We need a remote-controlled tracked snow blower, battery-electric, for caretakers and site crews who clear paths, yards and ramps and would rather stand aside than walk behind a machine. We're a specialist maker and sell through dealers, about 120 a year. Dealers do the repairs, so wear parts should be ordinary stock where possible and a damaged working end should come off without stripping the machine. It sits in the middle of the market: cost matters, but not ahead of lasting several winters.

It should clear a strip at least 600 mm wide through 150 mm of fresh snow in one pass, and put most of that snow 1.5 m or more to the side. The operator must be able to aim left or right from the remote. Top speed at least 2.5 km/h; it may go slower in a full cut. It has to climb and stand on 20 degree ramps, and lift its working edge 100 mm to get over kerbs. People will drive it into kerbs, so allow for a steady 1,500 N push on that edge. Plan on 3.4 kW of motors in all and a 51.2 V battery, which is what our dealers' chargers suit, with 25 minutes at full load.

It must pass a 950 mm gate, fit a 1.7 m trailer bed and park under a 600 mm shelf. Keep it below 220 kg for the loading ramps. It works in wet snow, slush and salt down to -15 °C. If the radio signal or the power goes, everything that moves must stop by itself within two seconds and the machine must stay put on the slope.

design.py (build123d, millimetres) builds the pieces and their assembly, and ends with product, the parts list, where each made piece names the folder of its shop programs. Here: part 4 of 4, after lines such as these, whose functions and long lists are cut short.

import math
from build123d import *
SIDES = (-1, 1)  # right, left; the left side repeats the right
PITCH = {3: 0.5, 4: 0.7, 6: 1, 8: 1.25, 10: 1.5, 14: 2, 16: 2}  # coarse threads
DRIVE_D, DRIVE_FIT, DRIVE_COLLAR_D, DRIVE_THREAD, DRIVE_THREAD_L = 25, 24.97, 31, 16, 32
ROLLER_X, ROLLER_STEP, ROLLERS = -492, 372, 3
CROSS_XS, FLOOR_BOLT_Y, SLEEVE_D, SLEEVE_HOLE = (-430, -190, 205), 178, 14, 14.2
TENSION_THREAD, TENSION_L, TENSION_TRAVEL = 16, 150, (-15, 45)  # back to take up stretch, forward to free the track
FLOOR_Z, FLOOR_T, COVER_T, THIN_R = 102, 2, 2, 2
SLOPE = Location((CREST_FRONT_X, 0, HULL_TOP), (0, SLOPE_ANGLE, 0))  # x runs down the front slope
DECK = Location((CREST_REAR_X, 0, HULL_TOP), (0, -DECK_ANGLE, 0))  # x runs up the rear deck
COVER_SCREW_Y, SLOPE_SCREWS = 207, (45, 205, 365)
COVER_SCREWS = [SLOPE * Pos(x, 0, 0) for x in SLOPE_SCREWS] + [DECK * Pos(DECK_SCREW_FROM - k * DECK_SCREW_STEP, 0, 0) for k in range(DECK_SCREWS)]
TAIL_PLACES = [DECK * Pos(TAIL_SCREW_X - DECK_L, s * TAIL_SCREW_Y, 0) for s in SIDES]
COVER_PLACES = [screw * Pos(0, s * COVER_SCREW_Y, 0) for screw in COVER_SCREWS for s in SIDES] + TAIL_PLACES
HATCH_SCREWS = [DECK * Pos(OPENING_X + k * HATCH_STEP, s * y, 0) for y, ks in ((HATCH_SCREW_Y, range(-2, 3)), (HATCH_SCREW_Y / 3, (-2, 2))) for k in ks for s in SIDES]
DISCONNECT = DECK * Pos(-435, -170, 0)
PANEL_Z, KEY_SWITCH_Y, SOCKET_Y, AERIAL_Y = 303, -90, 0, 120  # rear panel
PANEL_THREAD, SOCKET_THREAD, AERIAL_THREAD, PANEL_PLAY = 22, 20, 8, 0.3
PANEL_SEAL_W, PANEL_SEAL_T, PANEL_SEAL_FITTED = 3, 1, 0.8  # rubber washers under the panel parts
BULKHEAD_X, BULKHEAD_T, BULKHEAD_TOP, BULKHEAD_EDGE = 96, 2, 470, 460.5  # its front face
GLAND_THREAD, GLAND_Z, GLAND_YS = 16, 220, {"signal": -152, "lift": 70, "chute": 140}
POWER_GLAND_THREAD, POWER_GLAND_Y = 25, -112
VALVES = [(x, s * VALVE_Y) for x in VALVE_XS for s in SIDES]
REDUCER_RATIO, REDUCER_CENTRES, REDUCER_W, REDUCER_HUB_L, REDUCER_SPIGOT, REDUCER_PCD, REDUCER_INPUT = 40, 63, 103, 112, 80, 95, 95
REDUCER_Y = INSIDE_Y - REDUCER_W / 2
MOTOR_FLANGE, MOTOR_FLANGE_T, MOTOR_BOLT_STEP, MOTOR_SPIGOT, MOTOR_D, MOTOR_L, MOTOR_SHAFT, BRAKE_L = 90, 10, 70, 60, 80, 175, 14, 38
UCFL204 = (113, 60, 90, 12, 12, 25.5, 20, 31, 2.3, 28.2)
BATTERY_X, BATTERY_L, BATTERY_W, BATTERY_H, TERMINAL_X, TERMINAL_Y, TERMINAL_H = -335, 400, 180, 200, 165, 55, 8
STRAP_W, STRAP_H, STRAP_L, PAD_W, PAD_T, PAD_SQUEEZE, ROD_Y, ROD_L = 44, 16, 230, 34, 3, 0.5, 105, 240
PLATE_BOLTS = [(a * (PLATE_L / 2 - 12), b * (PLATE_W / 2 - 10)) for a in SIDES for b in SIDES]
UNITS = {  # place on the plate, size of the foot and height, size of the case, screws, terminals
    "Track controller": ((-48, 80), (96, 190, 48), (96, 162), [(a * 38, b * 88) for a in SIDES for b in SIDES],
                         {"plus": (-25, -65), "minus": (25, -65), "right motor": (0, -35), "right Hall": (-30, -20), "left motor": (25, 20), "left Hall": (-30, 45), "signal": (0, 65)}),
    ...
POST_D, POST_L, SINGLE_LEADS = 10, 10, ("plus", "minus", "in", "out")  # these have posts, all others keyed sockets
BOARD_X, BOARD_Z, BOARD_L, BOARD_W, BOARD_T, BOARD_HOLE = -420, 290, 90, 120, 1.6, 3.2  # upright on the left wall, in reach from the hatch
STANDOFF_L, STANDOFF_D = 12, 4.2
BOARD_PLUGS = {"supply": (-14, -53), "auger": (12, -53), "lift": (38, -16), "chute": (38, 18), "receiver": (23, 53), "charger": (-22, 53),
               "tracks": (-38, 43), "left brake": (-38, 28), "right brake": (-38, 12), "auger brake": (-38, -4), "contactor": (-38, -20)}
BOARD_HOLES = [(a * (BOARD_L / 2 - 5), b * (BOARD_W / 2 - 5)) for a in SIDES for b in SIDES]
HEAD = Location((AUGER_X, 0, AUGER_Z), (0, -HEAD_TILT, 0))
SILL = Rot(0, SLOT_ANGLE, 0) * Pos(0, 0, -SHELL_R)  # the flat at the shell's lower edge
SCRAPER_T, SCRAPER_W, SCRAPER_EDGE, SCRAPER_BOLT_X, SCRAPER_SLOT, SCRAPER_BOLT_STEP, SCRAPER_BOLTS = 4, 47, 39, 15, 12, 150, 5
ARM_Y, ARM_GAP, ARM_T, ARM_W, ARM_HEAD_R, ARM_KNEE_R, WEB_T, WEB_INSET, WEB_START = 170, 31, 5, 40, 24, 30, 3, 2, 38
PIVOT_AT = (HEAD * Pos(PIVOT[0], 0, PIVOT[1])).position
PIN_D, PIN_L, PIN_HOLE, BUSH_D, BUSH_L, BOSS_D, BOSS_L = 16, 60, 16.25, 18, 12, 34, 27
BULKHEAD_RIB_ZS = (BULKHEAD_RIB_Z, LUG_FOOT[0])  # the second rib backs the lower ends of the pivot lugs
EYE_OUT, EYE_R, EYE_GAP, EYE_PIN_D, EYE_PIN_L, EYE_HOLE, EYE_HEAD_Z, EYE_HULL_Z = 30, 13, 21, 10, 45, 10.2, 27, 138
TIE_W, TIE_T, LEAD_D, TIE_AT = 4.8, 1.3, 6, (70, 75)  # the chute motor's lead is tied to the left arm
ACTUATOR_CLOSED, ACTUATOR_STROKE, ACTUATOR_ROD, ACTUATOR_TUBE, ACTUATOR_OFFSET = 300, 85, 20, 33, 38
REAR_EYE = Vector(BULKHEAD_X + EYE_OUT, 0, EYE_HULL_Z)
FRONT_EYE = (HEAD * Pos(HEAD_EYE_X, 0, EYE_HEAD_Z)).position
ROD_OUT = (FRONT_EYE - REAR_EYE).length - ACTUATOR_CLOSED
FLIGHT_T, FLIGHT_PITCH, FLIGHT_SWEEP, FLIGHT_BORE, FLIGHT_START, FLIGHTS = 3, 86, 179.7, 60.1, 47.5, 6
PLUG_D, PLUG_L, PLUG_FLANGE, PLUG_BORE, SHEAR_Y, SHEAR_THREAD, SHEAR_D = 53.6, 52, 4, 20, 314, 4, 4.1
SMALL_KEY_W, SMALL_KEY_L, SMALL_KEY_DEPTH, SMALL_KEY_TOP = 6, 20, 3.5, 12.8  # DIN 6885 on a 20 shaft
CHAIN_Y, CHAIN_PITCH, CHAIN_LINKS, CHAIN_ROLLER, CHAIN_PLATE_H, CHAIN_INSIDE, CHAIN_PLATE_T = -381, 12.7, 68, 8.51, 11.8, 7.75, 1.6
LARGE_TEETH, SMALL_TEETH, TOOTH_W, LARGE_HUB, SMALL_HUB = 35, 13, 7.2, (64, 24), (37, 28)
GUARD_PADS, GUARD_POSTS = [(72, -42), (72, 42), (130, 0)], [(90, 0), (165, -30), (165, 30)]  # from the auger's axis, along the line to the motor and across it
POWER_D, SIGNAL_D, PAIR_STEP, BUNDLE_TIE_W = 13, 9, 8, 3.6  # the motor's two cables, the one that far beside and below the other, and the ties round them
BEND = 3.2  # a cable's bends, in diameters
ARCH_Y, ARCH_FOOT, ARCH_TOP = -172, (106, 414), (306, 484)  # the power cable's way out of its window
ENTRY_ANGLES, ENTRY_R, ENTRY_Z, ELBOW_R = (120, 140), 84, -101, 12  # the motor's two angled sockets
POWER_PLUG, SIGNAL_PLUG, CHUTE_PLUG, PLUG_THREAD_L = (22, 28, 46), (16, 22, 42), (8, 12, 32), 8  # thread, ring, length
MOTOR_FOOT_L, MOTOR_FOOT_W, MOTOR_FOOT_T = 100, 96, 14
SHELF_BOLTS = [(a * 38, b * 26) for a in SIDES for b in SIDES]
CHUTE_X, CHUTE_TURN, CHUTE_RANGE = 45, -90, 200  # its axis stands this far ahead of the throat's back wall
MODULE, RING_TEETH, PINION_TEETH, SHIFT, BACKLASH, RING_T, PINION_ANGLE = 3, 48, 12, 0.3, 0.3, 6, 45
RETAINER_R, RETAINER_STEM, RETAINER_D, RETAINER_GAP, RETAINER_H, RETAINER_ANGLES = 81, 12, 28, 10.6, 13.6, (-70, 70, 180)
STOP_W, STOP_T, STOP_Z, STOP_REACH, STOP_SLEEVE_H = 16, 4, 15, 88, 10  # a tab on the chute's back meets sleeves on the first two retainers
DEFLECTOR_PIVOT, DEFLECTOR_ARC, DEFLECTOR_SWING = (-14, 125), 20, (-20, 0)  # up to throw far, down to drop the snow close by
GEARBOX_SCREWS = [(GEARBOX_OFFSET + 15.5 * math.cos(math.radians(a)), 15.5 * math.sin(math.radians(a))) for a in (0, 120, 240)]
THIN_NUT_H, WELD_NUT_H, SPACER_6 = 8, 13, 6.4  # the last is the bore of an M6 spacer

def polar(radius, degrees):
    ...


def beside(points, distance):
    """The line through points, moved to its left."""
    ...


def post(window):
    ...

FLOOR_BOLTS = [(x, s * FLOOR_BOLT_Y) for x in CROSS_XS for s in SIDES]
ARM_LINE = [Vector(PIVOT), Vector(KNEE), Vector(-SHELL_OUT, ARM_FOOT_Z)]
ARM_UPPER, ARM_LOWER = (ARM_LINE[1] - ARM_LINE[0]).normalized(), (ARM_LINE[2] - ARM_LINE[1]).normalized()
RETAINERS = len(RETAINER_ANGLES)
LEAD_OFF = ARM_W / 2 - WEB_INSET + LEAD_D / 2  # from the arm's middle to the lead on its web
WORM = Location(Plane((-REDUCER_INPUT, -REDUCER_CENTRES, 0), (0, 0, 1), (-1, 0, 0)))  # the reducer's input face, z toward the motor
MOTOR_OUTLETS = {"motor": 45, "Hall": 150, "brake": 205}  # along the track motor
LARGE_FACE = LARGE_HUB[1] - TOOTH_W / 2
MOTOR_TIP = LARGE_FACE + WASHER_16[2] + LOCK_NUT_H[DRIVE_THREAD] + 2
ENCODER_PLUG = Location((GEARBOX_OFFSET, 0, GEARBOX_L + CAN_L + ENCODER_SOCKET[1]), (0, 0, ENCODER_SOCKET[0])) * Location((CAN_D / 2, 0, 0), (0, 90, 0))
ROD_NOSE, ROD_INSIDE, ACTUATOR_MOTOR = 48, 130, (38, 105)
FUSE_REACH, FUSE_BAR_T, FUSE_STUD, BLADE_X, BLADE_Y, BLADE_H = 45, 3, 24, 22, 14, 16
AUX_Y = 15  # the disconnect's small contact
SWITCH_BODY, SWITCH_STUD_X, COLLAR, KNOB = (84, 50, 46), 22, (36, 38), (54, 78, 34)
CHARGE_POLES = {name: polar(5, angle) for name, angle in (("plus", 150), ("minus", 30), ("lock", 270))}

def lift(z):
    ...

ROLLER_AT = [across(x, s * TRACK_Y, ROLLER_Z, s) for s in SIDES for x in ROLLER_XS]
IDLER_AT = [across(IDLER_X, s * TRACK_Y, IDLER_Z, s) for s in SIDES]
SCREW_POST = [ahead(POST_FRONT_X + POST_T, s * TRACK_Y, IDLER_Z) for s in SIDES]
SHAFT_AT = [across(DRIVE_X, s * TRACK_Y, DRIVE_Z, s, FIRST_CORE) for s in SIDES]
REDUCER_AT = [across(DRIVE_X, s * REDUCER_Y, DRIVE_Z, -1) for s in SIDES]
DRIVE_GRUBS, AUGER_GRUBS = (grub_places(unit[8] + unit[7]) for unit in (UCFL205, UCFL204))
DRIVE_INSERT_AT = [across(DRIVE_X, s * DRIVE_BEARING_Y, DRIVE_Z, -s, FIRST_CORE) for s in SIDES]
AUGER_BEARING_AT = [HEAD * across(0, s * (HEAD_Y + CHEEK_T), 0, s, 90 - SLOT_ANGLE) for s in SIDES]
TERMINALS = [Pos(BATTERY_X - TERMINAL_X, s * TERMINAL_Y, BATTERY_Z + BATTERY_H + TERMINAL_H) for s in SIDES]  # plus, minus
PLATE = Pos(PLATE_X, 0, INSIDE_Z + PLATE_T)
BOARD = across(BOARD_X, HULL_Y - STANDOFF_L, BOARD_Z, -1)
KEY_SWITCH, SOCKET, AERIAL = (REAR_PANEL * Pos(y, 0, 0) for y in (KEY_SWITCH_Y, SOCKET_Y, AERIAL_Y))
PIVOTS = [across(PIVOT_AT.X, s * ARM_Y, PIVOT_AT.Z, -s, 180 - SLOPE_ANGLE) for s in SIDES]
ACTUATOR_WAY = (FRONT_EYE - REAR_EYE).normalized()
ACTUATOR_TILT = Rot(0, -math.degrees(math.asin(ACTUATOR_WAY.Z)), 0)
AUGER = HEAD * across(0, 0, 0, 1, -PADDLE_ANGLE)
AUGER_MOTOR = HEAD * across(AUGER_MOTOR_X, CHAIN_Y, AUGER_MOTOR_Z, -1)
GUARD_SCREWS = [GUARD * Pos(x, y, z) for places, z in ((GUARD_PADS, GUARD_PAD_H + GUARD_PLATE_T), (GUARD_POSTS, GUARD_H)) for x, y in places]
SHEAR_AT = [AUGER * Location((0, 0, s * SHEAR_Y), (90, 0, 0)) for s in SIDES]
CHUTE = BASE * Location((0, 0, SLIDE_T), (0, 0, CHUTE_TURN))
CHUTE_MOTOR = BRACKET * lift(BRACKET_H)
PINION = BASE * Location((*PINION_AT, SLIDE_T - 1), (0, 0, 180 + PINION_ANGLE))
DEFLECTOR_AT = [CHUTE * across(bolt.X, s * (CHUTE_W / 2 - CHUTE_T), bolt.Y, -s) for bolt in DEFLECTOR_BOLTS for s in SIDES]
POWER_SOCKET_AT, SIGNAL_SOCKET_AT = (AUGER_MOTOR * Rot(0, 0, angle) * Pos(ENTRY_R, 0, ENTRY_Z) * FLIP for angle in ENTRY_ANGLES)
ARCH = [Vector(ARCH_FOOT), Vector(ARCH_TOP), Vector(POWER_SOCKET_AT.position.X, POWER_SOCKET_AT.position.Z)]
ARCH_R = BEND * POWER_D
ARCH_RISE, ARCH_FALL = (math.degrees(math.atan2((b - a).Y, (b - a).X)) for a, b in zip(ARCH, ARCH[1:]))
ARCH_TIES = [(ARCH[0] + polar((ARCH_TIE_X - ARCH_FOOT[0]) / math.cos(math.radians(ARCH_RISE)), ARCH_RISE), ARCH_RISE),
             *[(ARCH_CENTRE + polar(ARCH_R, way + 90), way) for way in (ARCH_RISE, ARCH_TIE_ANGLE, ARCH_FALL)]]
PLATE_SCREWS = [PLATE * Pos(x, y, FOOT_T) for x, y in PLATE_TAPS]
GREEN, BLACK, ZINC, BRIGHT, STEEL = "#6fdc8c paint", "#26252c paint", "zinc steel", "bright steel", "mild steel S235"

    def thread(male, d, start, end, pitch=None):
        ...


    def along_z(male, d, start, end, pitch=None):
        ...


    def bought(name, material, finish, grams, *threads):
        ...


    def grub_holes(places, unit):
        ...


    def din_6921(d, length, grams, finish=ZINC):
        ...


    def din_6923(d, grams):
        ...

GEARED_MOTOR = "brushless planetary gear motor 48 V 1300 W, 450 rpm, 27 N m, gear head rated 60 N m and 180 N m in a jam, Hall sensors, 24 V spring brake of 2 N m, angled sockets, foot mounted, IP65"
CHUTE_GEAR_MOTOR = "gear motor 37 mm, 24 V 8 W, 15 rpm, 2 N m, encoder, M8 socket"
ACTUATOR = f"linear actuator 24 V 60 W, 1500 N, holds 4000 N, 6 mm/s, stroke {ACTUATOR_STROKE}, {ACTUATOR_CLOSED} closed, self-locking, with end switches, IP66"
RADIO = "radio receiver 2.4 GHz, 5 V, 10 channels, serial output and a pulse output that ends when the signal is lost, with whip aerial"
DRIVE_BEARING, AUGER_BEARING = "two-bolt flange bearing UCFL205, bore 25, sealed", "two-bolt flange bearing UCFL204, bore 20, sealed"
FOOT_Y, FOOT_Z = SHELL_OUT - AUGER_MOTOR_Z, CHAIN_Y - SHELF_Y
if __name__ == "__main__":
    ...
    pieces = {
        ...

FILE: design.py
        "Aerial": bought(RADIO, "ABS", "black plastic", 14, along_z(False, AERIAL_THREAD, 0, 10, 0.75)),
        **{name: bought(f"rubber sealing washer {d} x {d + 2 * PANEL_SEAL_W} x {PANEL_SEAL_T}", "rubber EPDM", "black rubber", grams)
           for name, d, grams in (("Switch seal", PANEL_THREAD, 0.3), ("Socket seal", SOCKET_THREAD, 0.3), ("Aerial seal", AERIAL_THREAD, 0.1))},
        "Cable gland": {"bought": "GLAND M16", "finish": "black plastic"},
        "Gland nut": bought("hex lock nut M16x1.5, 19 across flats, 2.8 high", "brass", "nickel", 3.1, along_z(False, GLAND_THREAD, 0, 2.8, 1.5)),
        "Power gland": bought(f"cable gland M{POWER_GLAND_THREAD} x 1.5, cable 9 to 17 mm, nylon, IP68", "pa6", "black plastic", 20, along_z(True, POWER_GLAND_THREAD, 0, -9, 1.5)),
        "Power gland nut": bought(f"hex lock nut M{POWER_GLAND_THREAD}x1.5, 30 across flats, 3.5 high", "brass", "nickel", 8.4, along_z(False, POWER_GLAND_THREAD, 0, 3.5, 1.5)),
        "Battery": bought("lithium iron phosphate battery pack 51.2 V 40 Ah, 120 A, 200 A peak for 30 s, with two handles, protection board (BMS) and thermistor", "ABS", "dark grey plastic", 20000,
                          *[thread(False, 8, (-TERMINAL_X, s * TERMINAL_Y, BATTERY_H + TERMINAL_H), (-TERMINAL_X, s * TERMINAL_Y, BATTERY_H + TERMINAL_H - 16)) for s in SIDES]),
        "Battery rod": {"bought": f"ROD M8x{ROD_L}"},
        "Rod nut": din_6923(8, 7.9),
        "Strap nut": {"bought": "ISO10511 M8"},
        "Main fuse": bought("battery terminal fuse block 58 V, M8, insulated, with fuses of 175 A, 15 A and 7.5 A", "copper", "#c0281e plastic", 90),
        "Minus terminal": bought("battery terminal block 250 A, M8, insulated", "copper", "black plastic", 55),
        "Terminal bolt": din_6921(8, 16, 15.5),
        "Plate bolt": din_6921(6, 12, 7.1),
        "Track controller": bought("dual brushless motor controller 48 V, 2 x 45 A peak, Hall inputs, pulse inputs, keyed plugs", "aluminium", "aluminium", 950),
        "Auger controller": bought("brushless motor controller 48 V, 70 A peak, Hall inputs, pulse input, keyed plugs", "aluminium", "aluminium", 750),
        "Converter": bought("DC-DC converter 48 V to 24 V, 8 A, common minus", "aluminium", "aluminium", 260),
        "Contactor": bought("sealed DC contactor 80 V 200 A with precharge resistor, coil 24 V 4 W", "pa6", "black plastic", 400),
        "Charge diode": bought("blocking diode module 200 V 30 A, insulated base", "pa6", "black plastic", 45),
        "Unit screw": {"bought": "ISO7045 M4x10"},
        "Standoff": bought(f"blind self-clinching standoff M3 x {STANDOFF_L}", "steel", ZINC, 1, along_z(False, 3, STANDOFF_L, STANDOFF_L - 6)),
        "Board screw": {"bought": "ISO7045 M3x6"},
        "Pivot bush": bought("flanged plain bush 16 x 18 x 12, flange 24, plastic", "filled pa6 with solid lubricant", "dark grey plastic", 1.2),
        "Pivot pin": bought(f"clevis pin ISO2341 B {PIN_D} x {PIN_L}, 4 mm cross hole, zinc-plated", "free-cutting steel", "blackened steel", 110),
        "Pivot washer": bought("washer for clevis pins ISO8738, 16 x 24 x 3", "mild steel", "blackened steel", 5.8),
        "Pivot split pin": bought("split pin 4 x 25 to ISO 1234", "mild steel", ZINC, 2.9) | {"set": True},
        "Lift actuator": bought(ACTUATOR, "aluminium", "aluminium", 1150),
        "Lift actuator rod": bought(ACTUATOR, "stainless steel 304", BRIGHT, 250),
        "Actuator pin": bought(f"clevis pin ISO2341 B {EYE_PIN_D} x {EYE_PIN_L}, 3.2 mm cross hole, zinc-plated", "free-cutting steel", ZINC, 35),
        "Actuator washer": bought("washer for clevis pins ISO8738, 10 x 18 x 2.5", "mild steel", ZINC, 3.4),
        "Actuator split pin": bought("split pin 3.2 x 20 to ISO 1234", "mild steel", ZINC, 1.4) | {"set": True},
        "Scraper screw": {"bought": "STUD M6x16"},
        "Scraper nut": {"bought": "ISO10511 M6"},
        # On its greased stub it shears at 42 N m, twice the drive's peak; that is 113 N m at the gear head, and half of what bends a paddle
        "Shear bolt": bought(f"hex bolt M{SHEAR_THREAD} x 70, fully threaded, class 4.6, zinc plated", "steel, class 4.6", ZINC, 6.5, along_z(True, SHEAR_THREAD, -2, -70)),
        "Shear nut": {"bought": f"ISO10511 M{SHEAR_THREAD}"},
        "Auger bearing housing": bought(AUGER_BEARING, "cast iron", "#55555c paint", 388),
        "Auger bearing insert": bought(AUGER_BEARING, "bearing steel 100Cr6", BRIGHT, 72, *grub_holes(AUGER_GRUBS, UCFL204)),
        "Auger grub screw": {"bought": "ISO4026 M6x6"},
        "Auger bearing bolt": {"bought": "ISO4017 M10x30"},
        "Auger bearing nut": {"bought": "ISO10511 M10"},
        "Auger sprocket": bought(f"sprocket 08B-1, {SMALL_TEETH} teeth, bore 20, keyway 6", "steel C45", BRIGHT, 210, thread(False, 6, (SMALL_HUB[0] / 2, 0, SMALL_HUB[1] / 2), (SMALL_KEY_TOP, 0, SMALL_HUB[1] / 2))),
        "Sprocket set screw": {"bought": "ISO4026 M6x6"},
        "Motor sprocket": bought(f"sprocket 08B-1, {LARGE_TEETH} teeth, bore 25, keyway 8", "steel C45", BRIGHT, 1190),
        "Chain": bought(f"roller chain 08B-1, simplex, {CHAIN_LINKS} pitches", "steel", "grey steel", 600),
        "Auger motor gear head": bought(GEARED_MOTOR, "aluminium A380", BLACK, 2600, *[thread(False, 8, (x, FOOT_Y, FOOT_Z + z), (x, FOOT_Y + MOTOR_FOOT_T, FOOT_Z + z)) for x, z in SHELF_BOLTS]),
        "Auger motor": bought(GEARED_MOTOR, "aluminium", "#c9c9cd paint", 4300),
        "Auger motor cap": bought(GEARED_MOTOR, "aluminium A380", BLACK, 1200),
        **{name: bought(GEARED_MOTOR, "pa6", "#ff8a1e plastic", grams, along_z(True, plug[0], ELBOW_R, ELBOW_R + PLUG_THREAD_L, 1)) for name, plug, grams in (("Power socket", POWER_PLUG, 30), ("Signal socket", SIGNAL_PLUG, 15))},
        **{name: bought(f"keyed round cable plug, {kind}, IP67", "zinc alloy, nickel plated", "nickel", grams, along_z(False, plug[0], 0, PLUG_THREAD_L, 1))
           for name, plug, kind, grams in (("Power plug", POWER_PLUG, "M22, 3 poles, 70 A", 85), ("Signal plug", SIGNAL_PLUG, "M16, 8 poles, 5 A", 45), ("Chute plug", CHUTE_PLUG, "M8, 6 poles, 1.5 A", 10))},
        "Auger motor shaft": bought(GEARED_MOTOR, "alloy steel 42CrMo4", BRIGHT, 600, along_z(True, DRIVE_THREAD, LARGE_FACE, MOTOR_TIP)),
        "Motor washer": {"bought": "ISO7089 M16"},
        "Motor nut": {"bought": "ISO10511 M16"},
        "Shelf bolt": din_6921(8, 16, 15.5),
        "Deflector screw": din_6921(6, 10, 6.7),
        "Deflector nut": {"bought": "CLINCH M6"},
        "Retainer screw": {"bought": "ISO7380 M6x20"},
        "Stop sleeve": bought(f"spacer sleeve {SPACER_6} x {RETAINER_STEM} x {STOP_SLEEVE_H}, zinc plated", "steel", ZINC, 6.4),
        "Stop screw": {"bought": "ISO7380 M6x30"},
        "Bracket screw": {"bought": "ISO7380 M6x8"},
        "Guard screw": {"bought": "ISO7380 M6x12", "finish": ZINC},
        "Chute motor": bought(CHUTE_GEAR_MOTOR, "steel", BRIGHT, 170, *[thread(False, 3, (x, y, 0), (x, y, 4)) for x, y in GEARBOX_SCREWS]),
        "Chute motor encoder": bought(CHUTE_GEAR_MOTOR, "ABS", "black plastic", 15, thread(True, CHUTE_PLUG[0], ENCODER_PLUG.position, (ENCODER_PLUG * lift(PLUG_THREAD_L)).position, 1)),
        "Chute motor shaft": bought(CHUTE_GEAR_MOTOR, "steel", BRIGHT, 10),
        "Chute motor screw": {"bought": "ISO7045 M3x6"},
        "Pinion set screw": {"bought": "ISO4026 M4x5"},
    }

    # ------------------------------------------------------------ bodies, joins and joints

    def some(name, *numbers):
        return [f"{name}-{k}" for k in numbers]

    def every(name, count, first=1):
        return some(name, *range(first, first + count))

    def of_side(n, *names):
        return [f"{name}-{n}" for name in names]

    def pair(name, n):
        return every(name, 2, 2 * n - 1)

    def hinge(name, on, at, axis, **more):
        return {"name": name, "type": "hinge", "on": on, "moves": name, "at": list(at), "axis": list(axis), **more}

    HANDS = ((1, -1, "right"), (2, 1, "left"))  # copy's number, side, word
    WHEELS = [(f"{word} roller {k + 1}", ROLLERS * (n - 1) + k + 1, n, word) for n, _, word in HANDS for k in range(ROLLERS)]
    IDLER_FIRST = len(ROLLER_AT)  # the idlers' bearings, rings and bolts are numbered after the rollers'
    ACROSS, UPWARD, HEAD_UP = (0, 1, 0), (0, 0, 1), Plane(HEAD).z_dir
    SIDE_NUTS, TAIL_NUTS = every("Cover nut", 2 * len(COVER_SCREWS)), every("Cover nut", len(TAIL_PLACES), 2 * len(COVER_SCREWS) + 1)
    BULKHEAD_RIBS = every("Bulkhead rib", len(BULKHEAD_RIB_ZS))
    CHUTE_ENDS = [-CHUTE_TURN + s * CHUTE_RANGE / 2 for s in SIDES]

    bodies = {
        "frame": [],
        "lift": of_side(1, "Housing shell", "Throat", "Chute base", "Arm tube", "Motor shelf", "Scraper", "Auger motor gear head", "Auger motor", "Auger motor cap", "Chain", "Slide ring",
                        "Power socket", "Signal socket", "Power plug", "Signal plug", "Chute plug", "Retainer screw", "Chute motor bracket", "Chute motor", "Chute motor encoder") + of_side(2, "Actuator pin", "Actuator split pin") + some("Actuator washer", 3, 4)
        + [copy for name, count in (("Side plate", 2), ("Throat guide", 2), ("Head lug", 2), ("Cable tie", 2), ("Arm plate", 4), ("Arm web", 2), ("Scraper screw", SCRAPER_BOLTS), ("Scraper nut", SCRAPER_BOLTS), ("Auger bearing housing", 2), ("Auger bearing bolt", 4),
                                    ("Auger bearing nut", 4), ("Shelf bolt", 4), ("Retainer", RETAINERS), ("Stop sleeve", 2), ("Stop screw", 2), ("Bracket screw", 2), ("Chute motor screw", 3), ("Pivot pin", 2),
                                    ("Bundle tie", len(ARCH_TIES)), ("Pivot washer", 4), ("Pivot split pin", 2),
                                    ("Guard pad", len(GUARD_PADS)), ("Guard plate", 1), ("Guard post", len(GUARD_POSTS)), ("Guard rim", 1), ("Guard face", 1), ("Guard screw", len(GUARD_SCREWS))) for copy in every(name, count)],
        "actuator": ["Lift actuator-1"],
        "stroke": ["Lift actuator rod-1"],
        "auger": of_side(1, "Auger tube", "Drive stub", "Idle stub", "Auger key", "Auger sprocket", "Sprocket set screw") + every("Left flight", FLIGHTS) + every("Right flight", FLIGHTS) + every("Auger grub screw", 4)
        + [copy for name in ("Auger hub", "Paddle", "Shear bolt", "Shear nut", "Auger bearing insert") for copy in every(name, 2)],
        "auger motor": of_side(1, "Auger motor shaft", "Motor sprocket", "Motor washer", "Motor nut"),
        "chute": of_side(1, "Ring gear", "Chute collar", "Chute", "Chute stop") + every("Deflector screw", 4) + every("Deflector nut", 4),
        "deflector": ["Deflector-1"],
        "pinion": of_side(1, "Pinion", "Pinion set screw", "Chute motor shaft"),
        **{name: [f"Road roller-{k}", *pair("Wheel bearing outer ring", k)] for name, k, _, _ in WHEELS},
    }
    joints = [
        hinge("lift", "frame", PIVOT_AT, (0, -1, 0), range=[-3.1, 16.4]),
        hinge("actuator", "frame", REAR_EYE, (0, -1, 0), range=[-2.7, 13.4]),
        {"name": "stroke", "type": "slide", "on": "actuator", "moves": "stroke", "at": list(FRONT_EYE), "axis": list(ACTUATOR_WAY), "range": [-ROD_OUT, ACTUATOR_STROKE - ROD_OUT]},  # from one end switch to the other
        hinge("auger", "lift", HEAD.position, ACROSS),
        hinge("auger motor", "lift", AUGER_MOTOR.position, ACROSS),
        hinge("chute", "lift", CHUTE.position, UPWARD, range=CHUTE_ENDS),  # at each start it runs to a stop, which sets the encoder's zero
        hinge("pinion", "lift", PINION.position, UPWARD),
        hinge("deflector", "chute", DEFLECTOR_AT[0].position, Plane(DEFLECTOR_AT[0]).z_dir, range=list(DEFLECTOR_SWING), holds_by=["Deflector screw-3", "Deflector-1"]),
        *[hinge(name, "frame", ROLLER_AT[k - 1].position, ACROSS) for name, k, _, _ in WHEELS],
    ]
    couples = [
        {"follows": "auger motor", "drive": "auger", "between": ["Motor sprocket-1", "Auger sprocket-1"], "belt": "Chain-1"},
        {"follows": "pinion", "drive": "chute", "ratio": -RING_TEETH / PINION_TEETH, "between": ["Pinion-1", "Ring gear-1"]},
        *[{"follows": name, "drive": f"{word} track", "between": [f"Road roller-{k}", f"Drive sprocket-{n}"], "belt": f"Track-{n}"} for name, k, n, word in WHEELS],
    ]
    drives = [
        {"joint": "stroke", "by": ["Lift actuator-1", "Lift actuator rod-1"], "rated": 1500, "peak": 2000, "speed": 6, "brake": True},
        {"joint": "auger", "by": ["Auger motor-1", "Auger motor shaft-1"], "rated": 9.7, "peak": 21, "speed": 7270, "brake": True},  # without current the spring brake stops it in about a second
        {"joint": "chute", "by": ["Chute motor-1", "Chute motor shaft-1"], "rated": 7.2, "peak": 12, "speed": 22.5},
    ]
    # Screws without a lock nut or a serrated flange go in with thread locker; the reducers' faces and all bolts through the hull get sealant; neither is drawn
    joins = [
        *[[a, b, "weld"] for a, others in (
            ("Hull pan-1", of_side(1, "Right hull side", "Left hull side", "Bulkhead", "Battery tray") + every("Hull lug", 2)),
            ("Bulkhead-1", ["Right hull side-1", "Left hull side-1", *BULKHEAD_RIBS, *every("Pivot lug", 2), *every("Hull lug", 2)]),
            *[(rib, ["Right hull side-1", "Left hull side-1"]) for rib in BULKHEAD_RIBS],
            ("Housing shell-1", [*of_side(1, "Throat", "Chute base", "Motor shelf"), *every("Side plate", 2), *every("Arm plate", 4), *every("Head lug", 2)]),
            ("Throat-1", ["Chute base-1", *every("Throat guide", 2), *every("Head lug", 2)]),
            ("Arm tube-1", some("Arm plate", 2, 3)),
            ("Auger tube-1", every("Auger hub", 2) + every("Paddle", 2) + every("Left flight", FLIGHTS) + every("Right flight", FLIGHTS)),
            ("Paddle-1", of_side(1, "Left flight", "Right flight")),
            *[(f"{hand} flight-{k}", [f"{hand} flight-{k + 1}"]) for hand in ("Left", "Right") for k in range(1, FLIGHTS)],
            ("Chute collar-1", ["Ring gear-1", "Chute-1"]),
            ("Chute-1", ["Chute stop-1"]),
            ("Side plate-1", every("Guard pad", len(GUARD_PADS))),
            ("Guard plate-1", every("Guard post", len(GUARD_POSTS))),
            ("Guard face-1", ["Guard rim-1"])) for b in others],
        *[[copy, "Cover-1", "press"] for copy in every("Hatch nut", len(HATCH_SCREWS))],
        *[[copy, f"{HANDS[k % 2][2].capitalize()} hull side-1", "press"] for k, copy in enumerate(SIDE_NUTS)],
        *[[copy, "Hull pan-1", "press"] for copy in TAIL_NUTS + every("Plate nut", len(PLATE_BOLTS))],
        *[[copy, "Hull pan-1", "snap"] for copy in every("Drain valve", len(VALVES))],
        *[[copy, "Left hull side-1", "press"] for copy in every("Standoff", len(BOARD_HOLES))],
        *[[copy, "Housing shell-1", "press"] for copy in every("Scraper screw", SCRAPER_BOLTS)],
        *[[copy, "Cover-1", "glue"] for copy in every("Edge trim", 2)],
        *[[copy, "Arm plate-3", "tie"] for copy in every("Cable tie", 2)],
        *[[ring_, f"Road roller-{k}", "press"] for _, k, _, _ in WHEELS for ring_ in pair("Wheel bearing outer ring", k)],
        *[[ring_, f"Roller axle-{k}", "press"] for _, k, _, _ in WHEELS for ring_ in pair("Wheel bearing inner ring", k)],
        ["Hatch gasket-1", "Cover-1", "glue"],
        ["Cover seal-1", "Bulkhead-1", "glue"],
        *[["Sealing tape-1", lip, "glue"] for lip in of_side(1, "Right hull side", "Left hull side", "Hull pan")],
        *[[copy, f"Cross tube-{k // 2 + 1}", "weld"] for k, copy in enumerate(every("Crush sleeve", len(FLOOR_BOLTS)))],
        ["Battery pad-1", "Battery strap-1", "glue"],
        *[[copy, "Chute-1", "press"] for copy in every("Deflector nut", 4)],
    ]

    for n, s, word in HANDS:
        upright, halves = f"{word.capitalize()} upright-1", of_side(n, "Right beam half", "Left beam half")
        bodies |= {
            f"{word} track": of_side(n, "Drive shaft", "Drive sprocket", "Sprocket key", "Reducer key", "Hub washer", "Hub nut", "Shaft end washer", "Shaft end bolt", "Drive bearing insert", "Reducer output") + pair("Drive grub screw", n),
            f"{word} rotor": of_side(n, "Track motor rotor", "Reducer worm"),
            f"{word} tension screw": [*of_side(n, "Tension screw", "Jam nut"), *pair("Tension nut", n)],
            f"{word} fork": of_side(n, "Fork web", "Weld nut", "Idler axle") + pair("Fork leg", n) + [copy for name in ("Wheel bearing inner ring", "Spacer ring", "Axle bolt") for copy in pair(name, IDLER_FIRST + n)],
            f"{word} idler": [f"Idler-{n}", *pair("Wheel bearing outer ring", IDLER_FIRST + n)],
        }
        joints += [
            hinge(f"{word} track", "frame", SHAFT_AT[n - 1].position, ACROSS),
            hinge(f"{word} rotor", "frame", (REDUCER_AT[n - 1] * WORM).position, (1, 0, 0)),
            hinge(f"{word} tension screw", "frame", SCREW_POST[n - 1].position, (-1, 0, 0), range=[360 * end / PITCH[TENSION_THREAD] for end in TENSION_TRAVEL], holds_by=[f"Tension nut-{2 * n - 1}", f"Tension washer-{2 * n - 1}"]),
            {"name": f"{word} fork", "type": "slide", "on": "frame", "moves": f"{word} fork", "at": list(IDLER_AT[n - 1].position), "axis": [1, 0, 0], "range": list(TENSION_TRAVEL)},
            hinge(f"{word} idler", f"{word} fork", IDLER_AT[n - 1].position, ACROSS),
        ]
        couples += [
            {"follows": f"{word} rotor", "drive": f"{word} track", "ratio": REDUCER_RATIO, "between": of_side(n, "Reducer worm", "Reducer output"), "unit": True},
            {"follows": f"{word} idler", "drive": f"{word} track", "between": of_side(n, "Idler", "Drive sprocket"), "belt": f"Track-{n}"},
            {"follows": f"{word} fork", "drive": f"{word} tension screw", "ratio": PITCH[TENSION_THREAD] / 360, "between": of_side(n, "Weld nut", "Tension screw")},
        ]
        drives.append({"joint": f"{word} track", "by": of_side(n, "Track motor", "Track motor rotor"), "rated": 80, "peak": 145, "speed": 480, "brake": True})
        joins += [[a, b, "weld"] for a, others in (
            (halves[2 - n], [halves[n - 1], upright, *every("Cross tube", len(CROSS_XS))]),
            *[(half, [*of_side(n, "Guide post", "Screw post", "Beam rib"), *some("Gusset", 4 * n - 3 + k, 4 * n - 1 + k)]) for k, half in enumerate(halves)],
            (f"Guide post-{n}", [f"Bridge plate-{n}", *pair("Gusset", 2 * n - 1)]),
            (f"Screw post-{n}", [f"Bridge plate-{n}", *pair("Gusset", 2 * n)]),
            (upright, pair("Stay sleeve", n)),
            (f"Fork web-{n}", [f"Weld nut-{n}", *pair("Fork leg", n)]),
            (f"Pivot lug-{n}", [f"Pivot boss-{n}"]),
            (f"Arm web-{n}", pair("Arm plate", n))) for b in others]
        joins += [[copy, f"{holder}-{n}", "press"] for holder, copies in (("Idler", pair("Wheel bearing outer ring", IDLER_FIRST + n)), ("Idler axle", pair("Wheel bearing inner ring", IDLER_FIRST + n)), ("Pivot boss", pair("Pivot bush", n))) for copy in copies]

    # ------------------------------------------------------------ order of assembly

    def put(copies, way=(0, 0, 1), travel=60, **more):
        return {"put": [copies] if isinstance(copies, str) else copies, "from": list(way), "travel": travel, **more}

    def put_by(copies, *path):
        return {"put": [copies] if isinstance(copies, str) else copies, "path": [list(move) for move in path]}

    def group(name, *steps):
        return {"group": name, "steps": list(steps)}

    def z_of(place):
        return Plane(place).z_dir

    def wheel_group(name, wheel, axle, k, s):
        ends = list(zip((2 * k - 1, 2 * k), (s, -s)))
        return group(name, {"put": [wheel]}, put(axle, (0, s, 0), 90), *[put(of_side(e, "Wheel bearing inner ring", "Wheel bearing outer ring"), (0, way, 0), 30) for e, way in ends],
                     *[put(f"Spacer ring-{e}", (0, way, 0), 15) for e, way in ends])

    def on_the_cover(name):
        copies, front = every(name, len(COVER_PLACES)), 2 * len(SLOPE_SCREWS)
        return put(copies[:front], z_of(SLOPE), 20), put(copies[front:], z_of(DECK), 20)

    def bearing_group(kind, n, places, grubs):
        screws = [put(copy, z_of(places[n - 1] * grub), 30) for copy, grub in zip(pair(f"{kind} grub screw", n), grubs)]
        return group(f"{kind} bearing {n}", {"put": of_side(n, f"{kind} bearing housing", f"{kind} bearing insert")}, *screws)

    DOWNWARD, FORWARD, REARWARD, HEAD_BACK = (0, 0, -1), (1, 0, 0), (-1, 0, 0), -Plane(HEAD).x_dir
    order = [{"put": ["Right beam half-1"]}, put("Left beam half-1", ACROSS), put(every("Cross tube", len(CROSS_XS)), ACROSS), put("Right beam half-2", ACROSS), put("Left beam half-2", ACROSS), put(every("Crush sleeve", len(FLOOR_BOLTS))), put(every("Beam rib", 2), DOWNWARD, 110)]
    for n, s, word in HANDS:
        order += [put(f"{word.capitalize()} upright-1", travel=120), put(pair("Stay sleeve", n), (0, -s, 0)), put(of_side(n, "Guide post", "Screw post")), put(every("Gusset", 4, 4 * n - 3), travel=140), put(f"Bridge plate-{n}")]
    for name, k, n, word in WHEELS:
        s = SIDES[n - 1]
        order += [wheel_group(name, f"Road roller-{k}", f"Roller axle-{k}", k, s), put(f"@{name}", DOWNWARD, 100), put(f"Axle bolt-{2 * k - 1}", (0, s, 0), 30), put(f"Axle bolt-{2 * k}", (0, -s, 0), 30)]
    for n, s, word in HANDS:
        out, inward, k = (0, s, 0), (0, -s, 0), IDLER_FIRST + n
        order += [
            group(f"{word} screw", {"put": [f"Tension screw-{n}"]}, *[put(f"{name}-{2 * n - 1}", REARWARD, TENSION_L) for name in ("Tension nut", "Tension washer")]), put(f"@{word} screw", FORWARD, TENSION_L),
            *[put_by(copy, (-reach, 0, 0), (0, 80 * s, 0)) for copy, reach in ((f"Tension washer-{2 * n}", 130), (f"Tension nut-{2 * n}", 126), (f"Jam nut-{n}", 112))],
            wheel_group(f"{word} idler", f"Idler-{n}", f"Idler axle-{n}", k, s),
            group(f"{word} fork", {"put": [f"Fork web-{n}"]}, put(pair("Fork leg", n)), put(f"Weld nut-{n}", FORWARD), put(f"@{word} idler", REARWARD, 100), put(f"Axle bolt-{2 * k - 1}", out, 30), put(f"Axle bolt-{2 * k}", inward, 30)),
            put(f"@{word} fork", REARWARD, 200),
        ]
    order += [
        *[group(f"{word} wall", {"put": [f"{word.capitalize()} hull side-1"]}, *[put(copy, -z_of(screw), 15) for copy, screw in zip(SIDE_NUTS[n - 1::2], COVER_SCREWS)]) for n, _, word in HANDS],
        group("electronics", {"put": ["Electronics plate-1"]}, put(of_side(1, *UNITS)), put(every("Unit screw", len(PLATE_SCREWS)))),
        group("hull", {"put": ["Hull pan-1"]}, put(TAIL_NUTS, -z_of(DECK), 15), put(every("Plate nut", len(PLATE_BOLTS)), DOWNWARD, 15), put("Bulkhead-1", travel=400), put(BULKHEAD_RIBS, REARWARD, 30),
              *[put(f"@{word} wall", (0, s, 0)) for _, s, word in HANDS], put(every("Standoff", len(BOARD_HOLES)), ACROSS, 20), put("Battery tray-1", travel=450),
              put(every("Pivot lug", 2) + every("Hull lug", 2), FORWARD, 30), *[put(f"Pivot boss-{n}", (0, -s, 0), 25) for n, s, _ in HANDS],
              *[put(f"Pivot bush-{2 * n - 1 + e}", (0, s * way, 0), 14) for n, s, _ in HANDS for e, way in enumerate(SIDES)],
              put(every("Cable gland", len(GLAND_YS)) + ["Power gland-1"], FORWARD, 20), put(every("Gland nut", len(GLAND_YS)) + ["Power gland nut-1"], REARWARD, 20), put(every("Drain valve", len(VALVES)), travel=20),
              put_by("@electronics", (0, 0, 35), (-30, 0, 0), (0, 0, 400)), put_by(every("Plate bolt", len(PLATE_BOLTS)), (0, 0, 80), (-30, 0, 0), (0, 0, 400)),
              *[put_by(copies, (0, -40, 0), (0, 0, 250)) for copies in ("Control board-1", every("Board screw", len(BOARD_HOLES)))],
              put_by(of_side(1, "Key switch", "Charge socket", "Receiver"), (50, 0, 0), (0, 0, 260)), put(["Switch seal-2", "Socket seal-1", "Aerial seal-1"], REARWARD, 20),
              put(of_side(1, "Key switch lock", "Charge socket nut", "Aerial"), REARWARD, 20), put("Charge socket cap-1", REARWARD, 20),
              *[step for n, s, _ in HANDS for step in (put_by(of_side(n, "Reducer case", "Reducer worm", "Reducer output"), (0, -50 * s, 0), (0, 0, 260)), put(every("Reducer bolt", 4, 4 * n - 3), (0, s, 0), 25))]),
        put("@hull", travel=400), put(every("Floor bolt", len(FLOOR_BOLTS))), put(every("Floor nut", len(FLOOR_BOLTS)), DOWNWARD, 20),
    ]
    for n, s, word in HANDS:
        out, inward = (0, s, 0), (0, -s, 0)
        order += [
            put(pair("Stay bolt", n), out, 80), put(pair("Stay shim", n), REARWARD, 50), put_by(pair("Stay nut", n), (0, -30 * s, 0), (0, 0, 25), (0, -100 * s, 0), (0, 0, 340)),
            put_by(of_side(n, "Track motor", "Track motor rotor"), (-40, 0, 0), (0, -50 * s, 0), (0, 0, 260)), put_by(every("Motor screw", 4, 4 * n - 3), (-260, 0, 0), (0, -60 * s, 0), (0, 0, 260)),
            bearing_group("Drive", n, DRIVE_INSERT_AT, DRIVE_GRUBS), put(f"@Drive bearing {n}", travel=150),
            put(f"Drive shaft-{n}", out, 200), put(f"Reducer key-{n}", inward, 80), put(f"Shaft end washer-{n}", inward, 20), put(f"Shaft end bolt-{n}", inward, 25),
            # The reducer places the shaft and the shaft the bearing, which is only now bolted, from outside, through its oversize holes
            put_by(pair("Drive bearing nut", n), (0, -3 * s, 0), (-100, 0, 0)), put(pair("Drive bearing washer", n), out, 20), put(pair("Drive bearing bolt", n), out),
            put(f"Sprocket key-{n}", Plane(SHAFT_AT[n - 1]).x_dir, 20), put(f"Drive sprocket-{n}", out, 80), put(f"Hub washer-{n}", out, 35), put(f"Hub nut-{n}", out, 30),
            {"put": [f"Track-{n}"], "in_place": "wound"},  # it is endless, and is laid over the wheels with the fork drawn forward
        ]
    order += [
        put(every("Rod nut", 2), travel=20), put(every("Battery rod", 2), travel=ROD_L), put(some("Rod nut", 3, 4), DOWNWARD, 20), put("Battery-1", travel=420),
        group("strap", {"put": ["Battery strap-1"]}, put("Battery pad-1", DOWNWARD)), put("@strap", travel=120), put(every("Strap nut", 2)),
        put(["Main fuse-1", "Minus terminal-1"]), put(every("Terminal bolt", 2)),
        put_by(["Lift actuator-1", "Lift actuator rod-1"], (20, 0, 0), (0, 0, 400)), put("Actuator washer-1", (0, -1, 0), 15), put_by("Actuator pin-1", (0, -50, 0), (30, 0, 0), (0, 0, 400)), put("Actuator washer-2", ACROSS, 15), put("Actuator split pin-1", travel=25),
        group("cover", {"put": ["Cover-1"]}, put(every("Hatch nut", len(HATCH_SCREWS)), -z_of(DECK), 20), put(every("Edge trim", 2), Plane(SLOPE).x_dir, 15), put("Hatch gasket-1", z_of(DECK), 20), put("Disconnect switch-1", -z_of(DECK), 70),
              put("Switch seal-1", z_of(DECK)), put("Disconnect collar-1", z_of(DECK)), put("Disconnect knob-1", z_of(DECK), 30)),
        # The harness goes in while the hull is open: the head's three leads pass their glands bare end first, and their plugs are led out through the cover's windows
        put("Cover seal-1", travel=20), put("Sealing tape-1", (0.6, 0, 0.8), 20), *on_the_cover("Cover spacer"),
        put("@cover", (0.6, 0, 0.8), 400), *on_the_cover("Cover screw"),
        put(every("Hatch spacer", len(HATCH_SCREWS)), z_of(DECK), 20), put("Hatch-1", z_of(DECK)), put(every("Hatch screw", len(HATCH_SCREWS)), z_of(DECK), 20),
        group("rotor", {"put": ["Auger tube-1"]}, *[put(f"Auger hub-{n}", (0, s, 0)) for n, s, _ in HANDS], *[put(f"Paddle-{n}", Plane(AUGER).x_dir * -s) for n, s, _ in HANDS],
              *[put(f"{hand} flight-{k + 1}", Plane(AUGER).y_dir * (-1) ** k, 120) for hand in ("Left", "Right") for k in range(FLIGHTS)],
              put("Drive stub-1", (0, -1, 0), 70), put("Idle stub-1", ACROSS, 70), put(every("Shear bolt", 2), z_of(SHEAR_AT[0]), 80), put(every("Shear nut", 2), -z_of(SHEAR_AT[0]), 20)),
        group("spout", {"put": ["Ring gear-1"]}, put("Chute collar-1", travel=20), put("Chute-1", travel=40), put("Chute stop-1", -Plane(CHUTE).x_dir, 20), *[put(f"Deflector nut-{k + 1}", z_of(place), 15) for k, place in enumerate(DEFLECTOR_AT)]),
        group("chute drive", {"put": ["Chute motor bracket-1"]}, put(of_side(1, "Chute motor", "Chute motor encoder", "Chute motor shaft"), travel=30), put(every("Chute motor screw", 3), DOWNWARD, 25),
              put("Pinion-1", DOWNWARD, 25), put("Pinion set screw-1", -Plane(PINION).x_dir, 15)),
        group("head", {"put": ["Housing shell-1"]}, put(every("Scraper screw", SCRAPER_BOLTS), z_of(HEAD * SILL), 25), *[put(f"Side plate-{n}", (0, s, 0)) for n, s, _ in HANDS],
              put(every("Guard pad", len(GUARD_PADS)), (0, -1, 0)), put("Throat-1", travel=80), put(every("Throat guide", 2), travel=80), put("Chute base-1"),
              put(["Motor shelf-1", *every("Arm plate", 4), *every("Head lug", 2)], HEAD_BACK), put(every("Arm web", 2) + ["Arm tube-1"], HEAD_UP, 200),
              put("Scraper-1", -z_of(HEAD * SILL), 25), put(every("Scraper nut", SCRAPER_BOLTS), -z_of(HEAD * SILL), 20),
              *[put(pair("Auger bearing bolt", n), (0, -s, 0), 40) for n, s, _ in HANDS], put("@rotor", Plane(HEAD * SILL).x_dir, 300),
              *[step for n, s, _ in HANDS for step in (bearing_group("Auger", n, AUGER_BEARING_AT, AUGER_GRUBS), put(f"@Auger bearing {n}", (0, s, 0), 70), put(pair("Auger bearing nut", n), (0, s, 0), 25))],
              put("Auger key-1", Plane(AUGER).x_dir, 15), put("Auger sprocket-1", (0, -1, 0), 35), put("Sprocket set screw-1", Plane(AUGER).x_dir, 15),
              put("Slide ring-1", travel=20), put("@spout", travel=30), put(every("Retainer", RETAINERS), travel=150), put(every("Stop sleeve", 2), travel=20), put(["Retainer screw-1", *every("Stop screw", 2)], travel=35),
              put("@chute drive", -Plane(PINION).x_dir, 80), put(every("Bracket screw", 2), travel=15), put("Deflector-1", travel=80),
              *[put(f"Deflector screw-{k + 1}", -z_of(place), 20) for k, place in enumerate(DEFLECTOR_AT)],
              put(of_side(1, "Auger motor gear head", "Auger motor", "Auger motor cap", "Auger motor shaft", "Power socket", "Signal socket"), HEAD_UP, 200), put(every("Shelf bolt", 4), -HEAD_UP, 25),
              group("guard plate", {"put": ["Guard plate-1"]}, put(every("Guard post", len(GUARD_POSTS)), (0, -1, 0))), put("@guard plate", (0, -1, 0), 120), put(every("Guard screw", len(GUARD_PADS)), (0, -1, 0), 80),
              *[put(f"{name}-1", (0, -1, 0), 55) for name in ("Motor sprocket", "Motor washer", "Motor nut")], {"put": ["Chain-1"], "in_place": "wound"},  # closed by a connecting link, drawn like the others
              group("guard cover", {"put": ["Guard face-1"]}, put("Guard rim-1", ACROSS)), put("@guard cover", (0, -1, 0), 100), put(every("Guard screw", len(GUARD_POSTS), len(GUARD_PADS) + 1), (0, -1, 0), 20)),
        put("@head", FORWARD, 200),
        *[step for n, s, _ in HANDS for step in (put(f"Pivot washer-{2 * n - 1}", (0, -s, 0), 20), put(f"Pivot pin-{n}", (0, -s, 0), 65), put(f"Pivot washer-{2 * n}", (0, s, 0), 15), put(f"Pivot split pin-{n}", Plane(PIVOTS[n - 1]).x_dir, 30))],
        put("Actuator washer-3", (0, -1, 0), 15), put("Actuator pin-2", (0, -1, 0), 50), put("Actuator washer-4", ACROSS, 15), put("Actuator split pin-2", travel=25),
        put(["Power plug-1", "Signal plug-1"], ACROSS, 15), put("Chute plug-1", z_of(CHUTE_MOTOR * ENCODER_PLUG), 15),
        *[{"put": [copy], "in_place": "tied"} for copy in every("Cable tie", 2) + every("Bundle tie", len(ARCH_TIES))],
    ]

    # ------------------------------------------------------------ cables

    def cable(d, colour, fixed, lifted=(), radius=None):
        """From corner to corner, round bends of one radius; the lifted corners ride on the head."""
        corners = [("frame", Vector(p)) for p in fixed] + [(body, Vector(p)) for body, p in lifted]
        ways = [(b - a).normalized() for (_, a), (_, b) in zip(corners, corners[1:])]
        through, radius = [(*corners[0], ways[0])], radius or BEND * d
        for (body, corner), before, after in zip(corners[1:], ways, ways[1:]):
            reach = radius * math.tan(math.radians(before.get_angle(after) / 2))
            middle = corner + (after - before).normalized() * (math.hypot(reach, radius) - radius) if reach > 0.1 else corner
            bend = [(body, corner - before * reach, before), (body, middle, (before + after).normalized()), (body, corner + after * reach, after)]
            through += bend if reach > 0.1 else bend[1:2]
        return {"d": d, "finish": f"{colour} rubber", "through": [[body, list(at), list(way)] for body, at, way in (*through, (*corners[-1], ways[-1]))]}

    def rising(at, height):
        """A terminal and the corner above or below it."""
        return [at, Vector(at.X, at.Y, height)]

    def post(unit, terminal, height):
        (x, y), size, _, _, terminals = UNITS[unit]
        return rising((PLATE * Pos(x, y, size[2] + POST_L) * Pos(*terminals[terminal], 0)).position, height)

    def plug(name, lane, *heights):
        """A plug of the board, the corner at this y in front of it."""
        at = (BOARD * Pos(*BOARD_PLUGS[name], BOARD_T)).position
        return [at, *[Vector(at.X, lane, z) for z in (at.Z, *heights)]]

    def outlet(n, name, height):
        return rising((REDUCER_AT[n - 1] * WORM * Pos(0, -MOTOR_D / 2 - POST_L, MOTOR_OUTLETS[name])).position, height)

    def spot(place, *at):
        return (place * Pos(*at)).position

    def on_head(*corners):
        return [("lift", spot(HEAD, *corner)) for corner in corners]

    def through_gland(y, *xs):
        return [(x, y, GLAND_Z) for x in xs]

    def on_arch(at, y):
        return "lift", Vector(at.X, y, at.Y)

    STUD_Z = -COVER_T - SWITCH_BODY[2] - POST_L
    FUSE_AT, MINUS_AT = spot(TERMINALS[0], FUSE_REACH, 0, FUSE_BAR_T + FUSE_STUD - 5), spot(TERMINALS[1], FUSE_REACH, 0, FUSE_BAR_T + 6)
    SWITCH_IN, SWITCH_OUT = (spot(DISCONNECT, s * SWITCH_STUD_X, 0, STUD_Z) for s in (1, -1))
    AUX_IN, AUX_OUT = (spot(DISCONNECT, s * SWITCH_STUD_X, -AUX_Y, STUD_Z) for s in (1, -1))
    KEY_FUSE, CHARGE_FUSE = (spot(TERMINALS[0], BLADE_X, s * BLADE_Y, BLADE_H) for s in SIDES)
    ARM_LEAD = [(at.X, ARM_Y, at.Y) for at in beside([ARM_LINE[0] + ARM_UPPER * (TIE_AT[0] - 20), ARM_LINE[1], ARM_LINE[1] + ARM_LOWER * (TIE_AT[1] + 25)], LEAD_OFF)]
    ACTUATOR_LEAD = spot(Pos(REAR_EYE) * ACTUATOR_TILT, EYE_R + 18, 0, ACTUATOR_OFFSET + ACTUATOR_MOTOR[0] / 2 + 1)
    CHUTE_LEAD = [spot(CHUTE_MOTOR * ENCODER_PLUG, 0, 0, CHUTE_PLUG[2] + out) for out in (25, 0)]
    POLES = {name: [spot(SOCKET, at.X, at.Y, z) for z in (-15.5, -60)] for name, at in CHARGE_POLES.items()}
    POWER_END, SIGNAL_END = (spot(place, 0, 0, ELBOW_R + size[2]) for place, size in ((POWER_SOCKET_AT, POWER_PLUG), (SIGNAL_SOCKET_AT, SIGNAL_PLUG)))
    SIGNAL_Y, SIGNAL_ARCH = ARCH_Y - PAIR_STEP, beside(ARCH, -PAIR_STEP)
    HALL_PLUG = post("Auger controller", "Hall", 192)

    # Rails. 51.2 V, 76 A rated and 160 A peak from the battery (120 A, 200 A peak): 175 A fuse, red disconnect (the stop button), contactor; 35 mm2, then 16 mm2 to each controller.
    #        51.2 V, 4 A from the battery: 7.5 A fuse, the disconnect's auxiliary contact, key switch, converter; 1.5 mm2.
    #        24 V, 8 A from the converter to the control board. 5 V, 0.5 A from the board's regulator to its computer, the receiver and the chute's encoder.
    # Track motors (45 A peak, 3 x 4 mm2) and their Hall sensors: track controller. Auger motor (70 A peak, 3 x 6 mm2) and its Hall sensors: auger controller, by the orange pair and its plugs.
    # Three spring brakes (0.5 A each) and the contactor's coil (0.2 A): the board's switched outputs; the auger's brake shares the Hall cable. Without current all three drives brake.
    # Lift actuator (2.5 A) and chute motor (0.5 A): the board's two bridges; the encoder shares that cable. These two leads end in screw terminal plugs, fitted behind the glands.
    # Receiver: the board's serial input, and a pulse line of its own. Two timers on the board drop contactor, brakes and the supply of both bridges 0.1 s after those pulses or the computer's end.
    # Charging socket: through the blocking diode, which keeps its poles dead, and the 15 A fuse to the battery; 2.5 mm2. The charger ties the third pole to minus, which holds the timers off.
    # Two-pole plugs at the board: JST XH for the four coils, JST JWPF for the auger's pulses, Micro-Fit 3.0 for the charger's lock, so that no signal lead fits a 24 V output
    # The ties that bundle the leads inside the hull are left out
    cables = [
        cable(11, "red", [FUSE_AT + Vector(0, -4, 0), FUSE_AT + Vector(0, -45, 0), SWITCH_IN + Vector(0, 36, 3), SWITCH_IN + Vector(0, 4, 3)]),
        cable(11, "red", [*rising(SWITCH_OUT, 222), (-420, -135, 222), (-170, -135, 222), *post("Contactor", "in", 222)[::-1]]),
        cable(8, "red", [*post("Contactor", "out", 228), *post("Track controller", "plus", 228)[::-1]]),
        cable(8, "red", [*post("Contactor", "out", 210), *post("Auger controller", "plus", 210)[::-1]]),
        cable(11, "black", [MINUS_AT + Vector(11, 0, 0), MINUS_AT + Vector(45, 0, 0), (-370, TERMINAL_Y, 336), (-150, TERMINAL_Y, 336), *post("Track controller", "minus", 336)[::-1]]),
        cable(8, "black", [*post("Track controller", "minus", 204), *post("Auger controller", "minus", 204)[::-1]]),
        cable(3, "red", [*rising(KEY_FUSE, 352), (-490, -120, 352), (-450, -140, 312), *rising(AUX_IN, 312)[::-1]]),
        cable(3, "red", [*rising(AUX_OUT, 310), (-560, AUX_OUT.Y, 310), (-640, KEY_SWITCH_Y, PANEL_Z + 10), spot(KEY_SWITCH, 0, -10, -COVER_T - 43)]),
        cable(3, "red", [spot(KEY_SWITCH, 0, 10, -COVER_T - 43), (-640, KEY_SWITCH_Y, PANEL_Z - 10), (-560, -118, 270), (-125, -118, 270), *post("Converter", "plus", 270)[::-1]]),
        cable(3, "black", [*post("Converter", "minus", 186), *post("Auger controller", "minus", 186)[::-1]]),
        cable(5, "grey", [*plug("supply", 163, 182), (29, 163, 182), *post("Converter", "24 V", 182)[::-1]]),
        cable(4, "grey", [*plug("contactor", 186, 208), (-118, 186, 208), (-118, -69, 208), *post("Contactor", "coil", 208)[::-1]]),
        cable(4, "grey", [*plug("tracks", 145, 190), *post("Track controller", "signal", 190)[::-1]]),
        cable(4, "grey", [*plug("auger", 157, 200), (64, 157, 200), *post("Auger controller", "signal", 200)[::-1]]),
        cable(4, "grey", [*plug("receiver", 160), (-580, 160, 343), (-660, AERIAL_Y, PANEL_Z), spot(AERIAL, 0, 0, -COVER_T - 22)]),
        cable(10, "black", [*post("Track controller", "right motor", 242), (-100, -40, 242), *outlet(1, "motor", 242)[::-1]]),
        cable(10, "black", [*post("Track controller", "left motor", 242), *outlet(2, "motor", 242)[::-1]]),
        cable(5, "grey", [*post("Track controller", "right Hall", 256), (-126, -125, 256), *outlet(1, "Hall", 256)[::-1]]),
        cable(5, "grey", [*post("Track controller", "left Hall", 252), *outlet(2, "Hall", 252)[::-1]]),
        cable(4, "grey", [*plug("right brake", 176, 208), (-127, 176, 208), (-127, -REDUCER_Y, 208), *outlet(1, "brake", 208)[::-1]]),
        cable(4, "grey", [*plug("left brake", REDUCER_Y, 252), *outlet(2, "brake", 252)[::-1]]),
        cable(4, "grey", [*plug("auger brake", 181, 192), (-8, 181, 192), (-8, -125, 192), *[at + Vector(-6, 0, 0) for at in HALL_PLUG[::-1]]]),
        cable(4, "red", [*POLES["plus"], (-560, -165, 160), *post("Charge diode", "in", 160)[::-1]]),
        cable(4, "red", [*post("Charge diode", "out", 174), (-360, -151, 174), (-410, -105, 174), (-410, -105, 372), *rising(CHARGE_FUSE, 372)[::-1]]),
        cable(4, "black", [*POLES["minus"], (-560, 20, MINUS_AT.Z), MINUS_AT + Vector(0, -35, 0), MINUS_AT + Vector(0, -10, 0)]),
        cable(3, "grey", [*plug("charger", 180), (-500, 180, 343), (-580, 130, 290), *POLES["lock"][::-1]]),
        cable(6, "black", [*plug("lift", 132, GLAND_Z), (-20, 132, GLAND_Z), *through_gland(GLAND_YS["lift"], 55, BULKHEAD_X, 146)],
              [("actuator", ACTUATOR_LEAD + Vector(off)) for off in ((6, 30, 36), (0, 0, 36), (0, 0, 0))]),
        cable(LEAD_D, "black", [*plug("chute", GLAND_YS["chute"]), *through_gland(GLAND_YS["chute"], -335, BULKHEAD_X, 155), (108, ARM_Y - 9, 416)],
              [("lift", Vector(184, ARM_Y, 428)), *on_head(*ARM_LEAD, (-90, 160, 135)), *[("lift", at) for at in CHUTE_LEAD]]),
        cable(POWER_D, "#ff8a1e", [*post("Auger controller", "motor", GLAND_Z), *through_gland(POWER_GLAND_Y, BULKHEAD_X, 190), (146, -155, 300), (ARCH[0].X, -155, ARCH[0].Y)],
              [on_arch(at, ARCH_Y) for at in (ARCH_TIES[0][0] - polar(PAIR_STEP, ARCH_RISE), ARCH_TIES[0][0], *ARCH[1:])] + [("lift", POWER_END)]),
        cable(SIGNAL_D, "#ff8a1e", [*post("Auger controller", "Hall", GLAND_Z), *through_gland(GLAND_YS["signal"], BULKHEAD_X, 170), (140, SIGNAL_Y, 300), (SIGNAL_ARCH[0].X, SIGNAL_Y, SIGNAL_ARCH[0].Y)],
              [on_arch(at, SIGNAL_Y) for at in (ARCH_TIES[0][0] + polar(PAIR_STEP, ARCH_RISE - 90), SIGNAL_ARCH[1], ARCH_TIES[3][0] + polar(PAIR_STEP, ARCH_FALL - 90) + polar(PAIR_STEP, ARCH_FALL))]
              + [("lift", Vector(SIGNAL_END.X, SIGNAL_Y, SIGNAL_END.Z)), ("lift", SIGNAL_END)], ARCH_R - PAIR_STEP),
    ]

    product = {
        "name": "Remote-controlled tracked snow blower",
        "yearly": 120,
        "pieces": pieces,
        "bodies": bodies,
        "joins": joins,
        "joints": joints,
        "loops": [{"between": ["stroke", "lift"], "at": list(FRONT_EYE), "axis": list(ACROSS)}],
        "couples": couples,
        "stops": [{"joint": "chute", "at": end, "between": ["Chute stop-1", sleeve]} for end, sleeve in zip(CHUTE_ENDS, some("Stop sleeve", 2, 1))],
        "drives": drives,
        "tools": [{"on": "Scraper-1", "at": list(HEAD.position), "payload_kg": 10}],  # packed snow in the housing, taken at the auger's axis
        "cables": cables,
        "order": order,
        "show": [
            {"move": {"stroke": 60, "chute": 90}, "seconds": 1.2},
            {"move": {"stroke": 0, "chute": 170, "auger": 720}, "seconds": 1.3},
            {"move": {"auger": 3600, "right track": 360, "left track": 360, "chute": 20}, "seconds": 2.5, "steady": True},
            {"move": {"auger": 4320, "right track": 480, "left track": 240, "stroke": 50}, "seconds": 1.2},
        ],
        "spec": {
            "grams": 196000,
            "size": [1480, 830, 525], "volts": 51.2, "watts": 3400,
            "work": [{"drive": "stroke", "by": "motor", "out": "lift", "travel": 19.3, "newtons": 45000, "rated": 1500}],  # raising the packed snow
            "loads": [{"on": "Scraper-1", "newtons": 1500, "way": [-1, 0, 0]}, {"on": "Idler-1", "newtons": 2000, "way": [1, 0, 0]}],  # both tracks pushing against a kerb; one track's pull
        },
    }
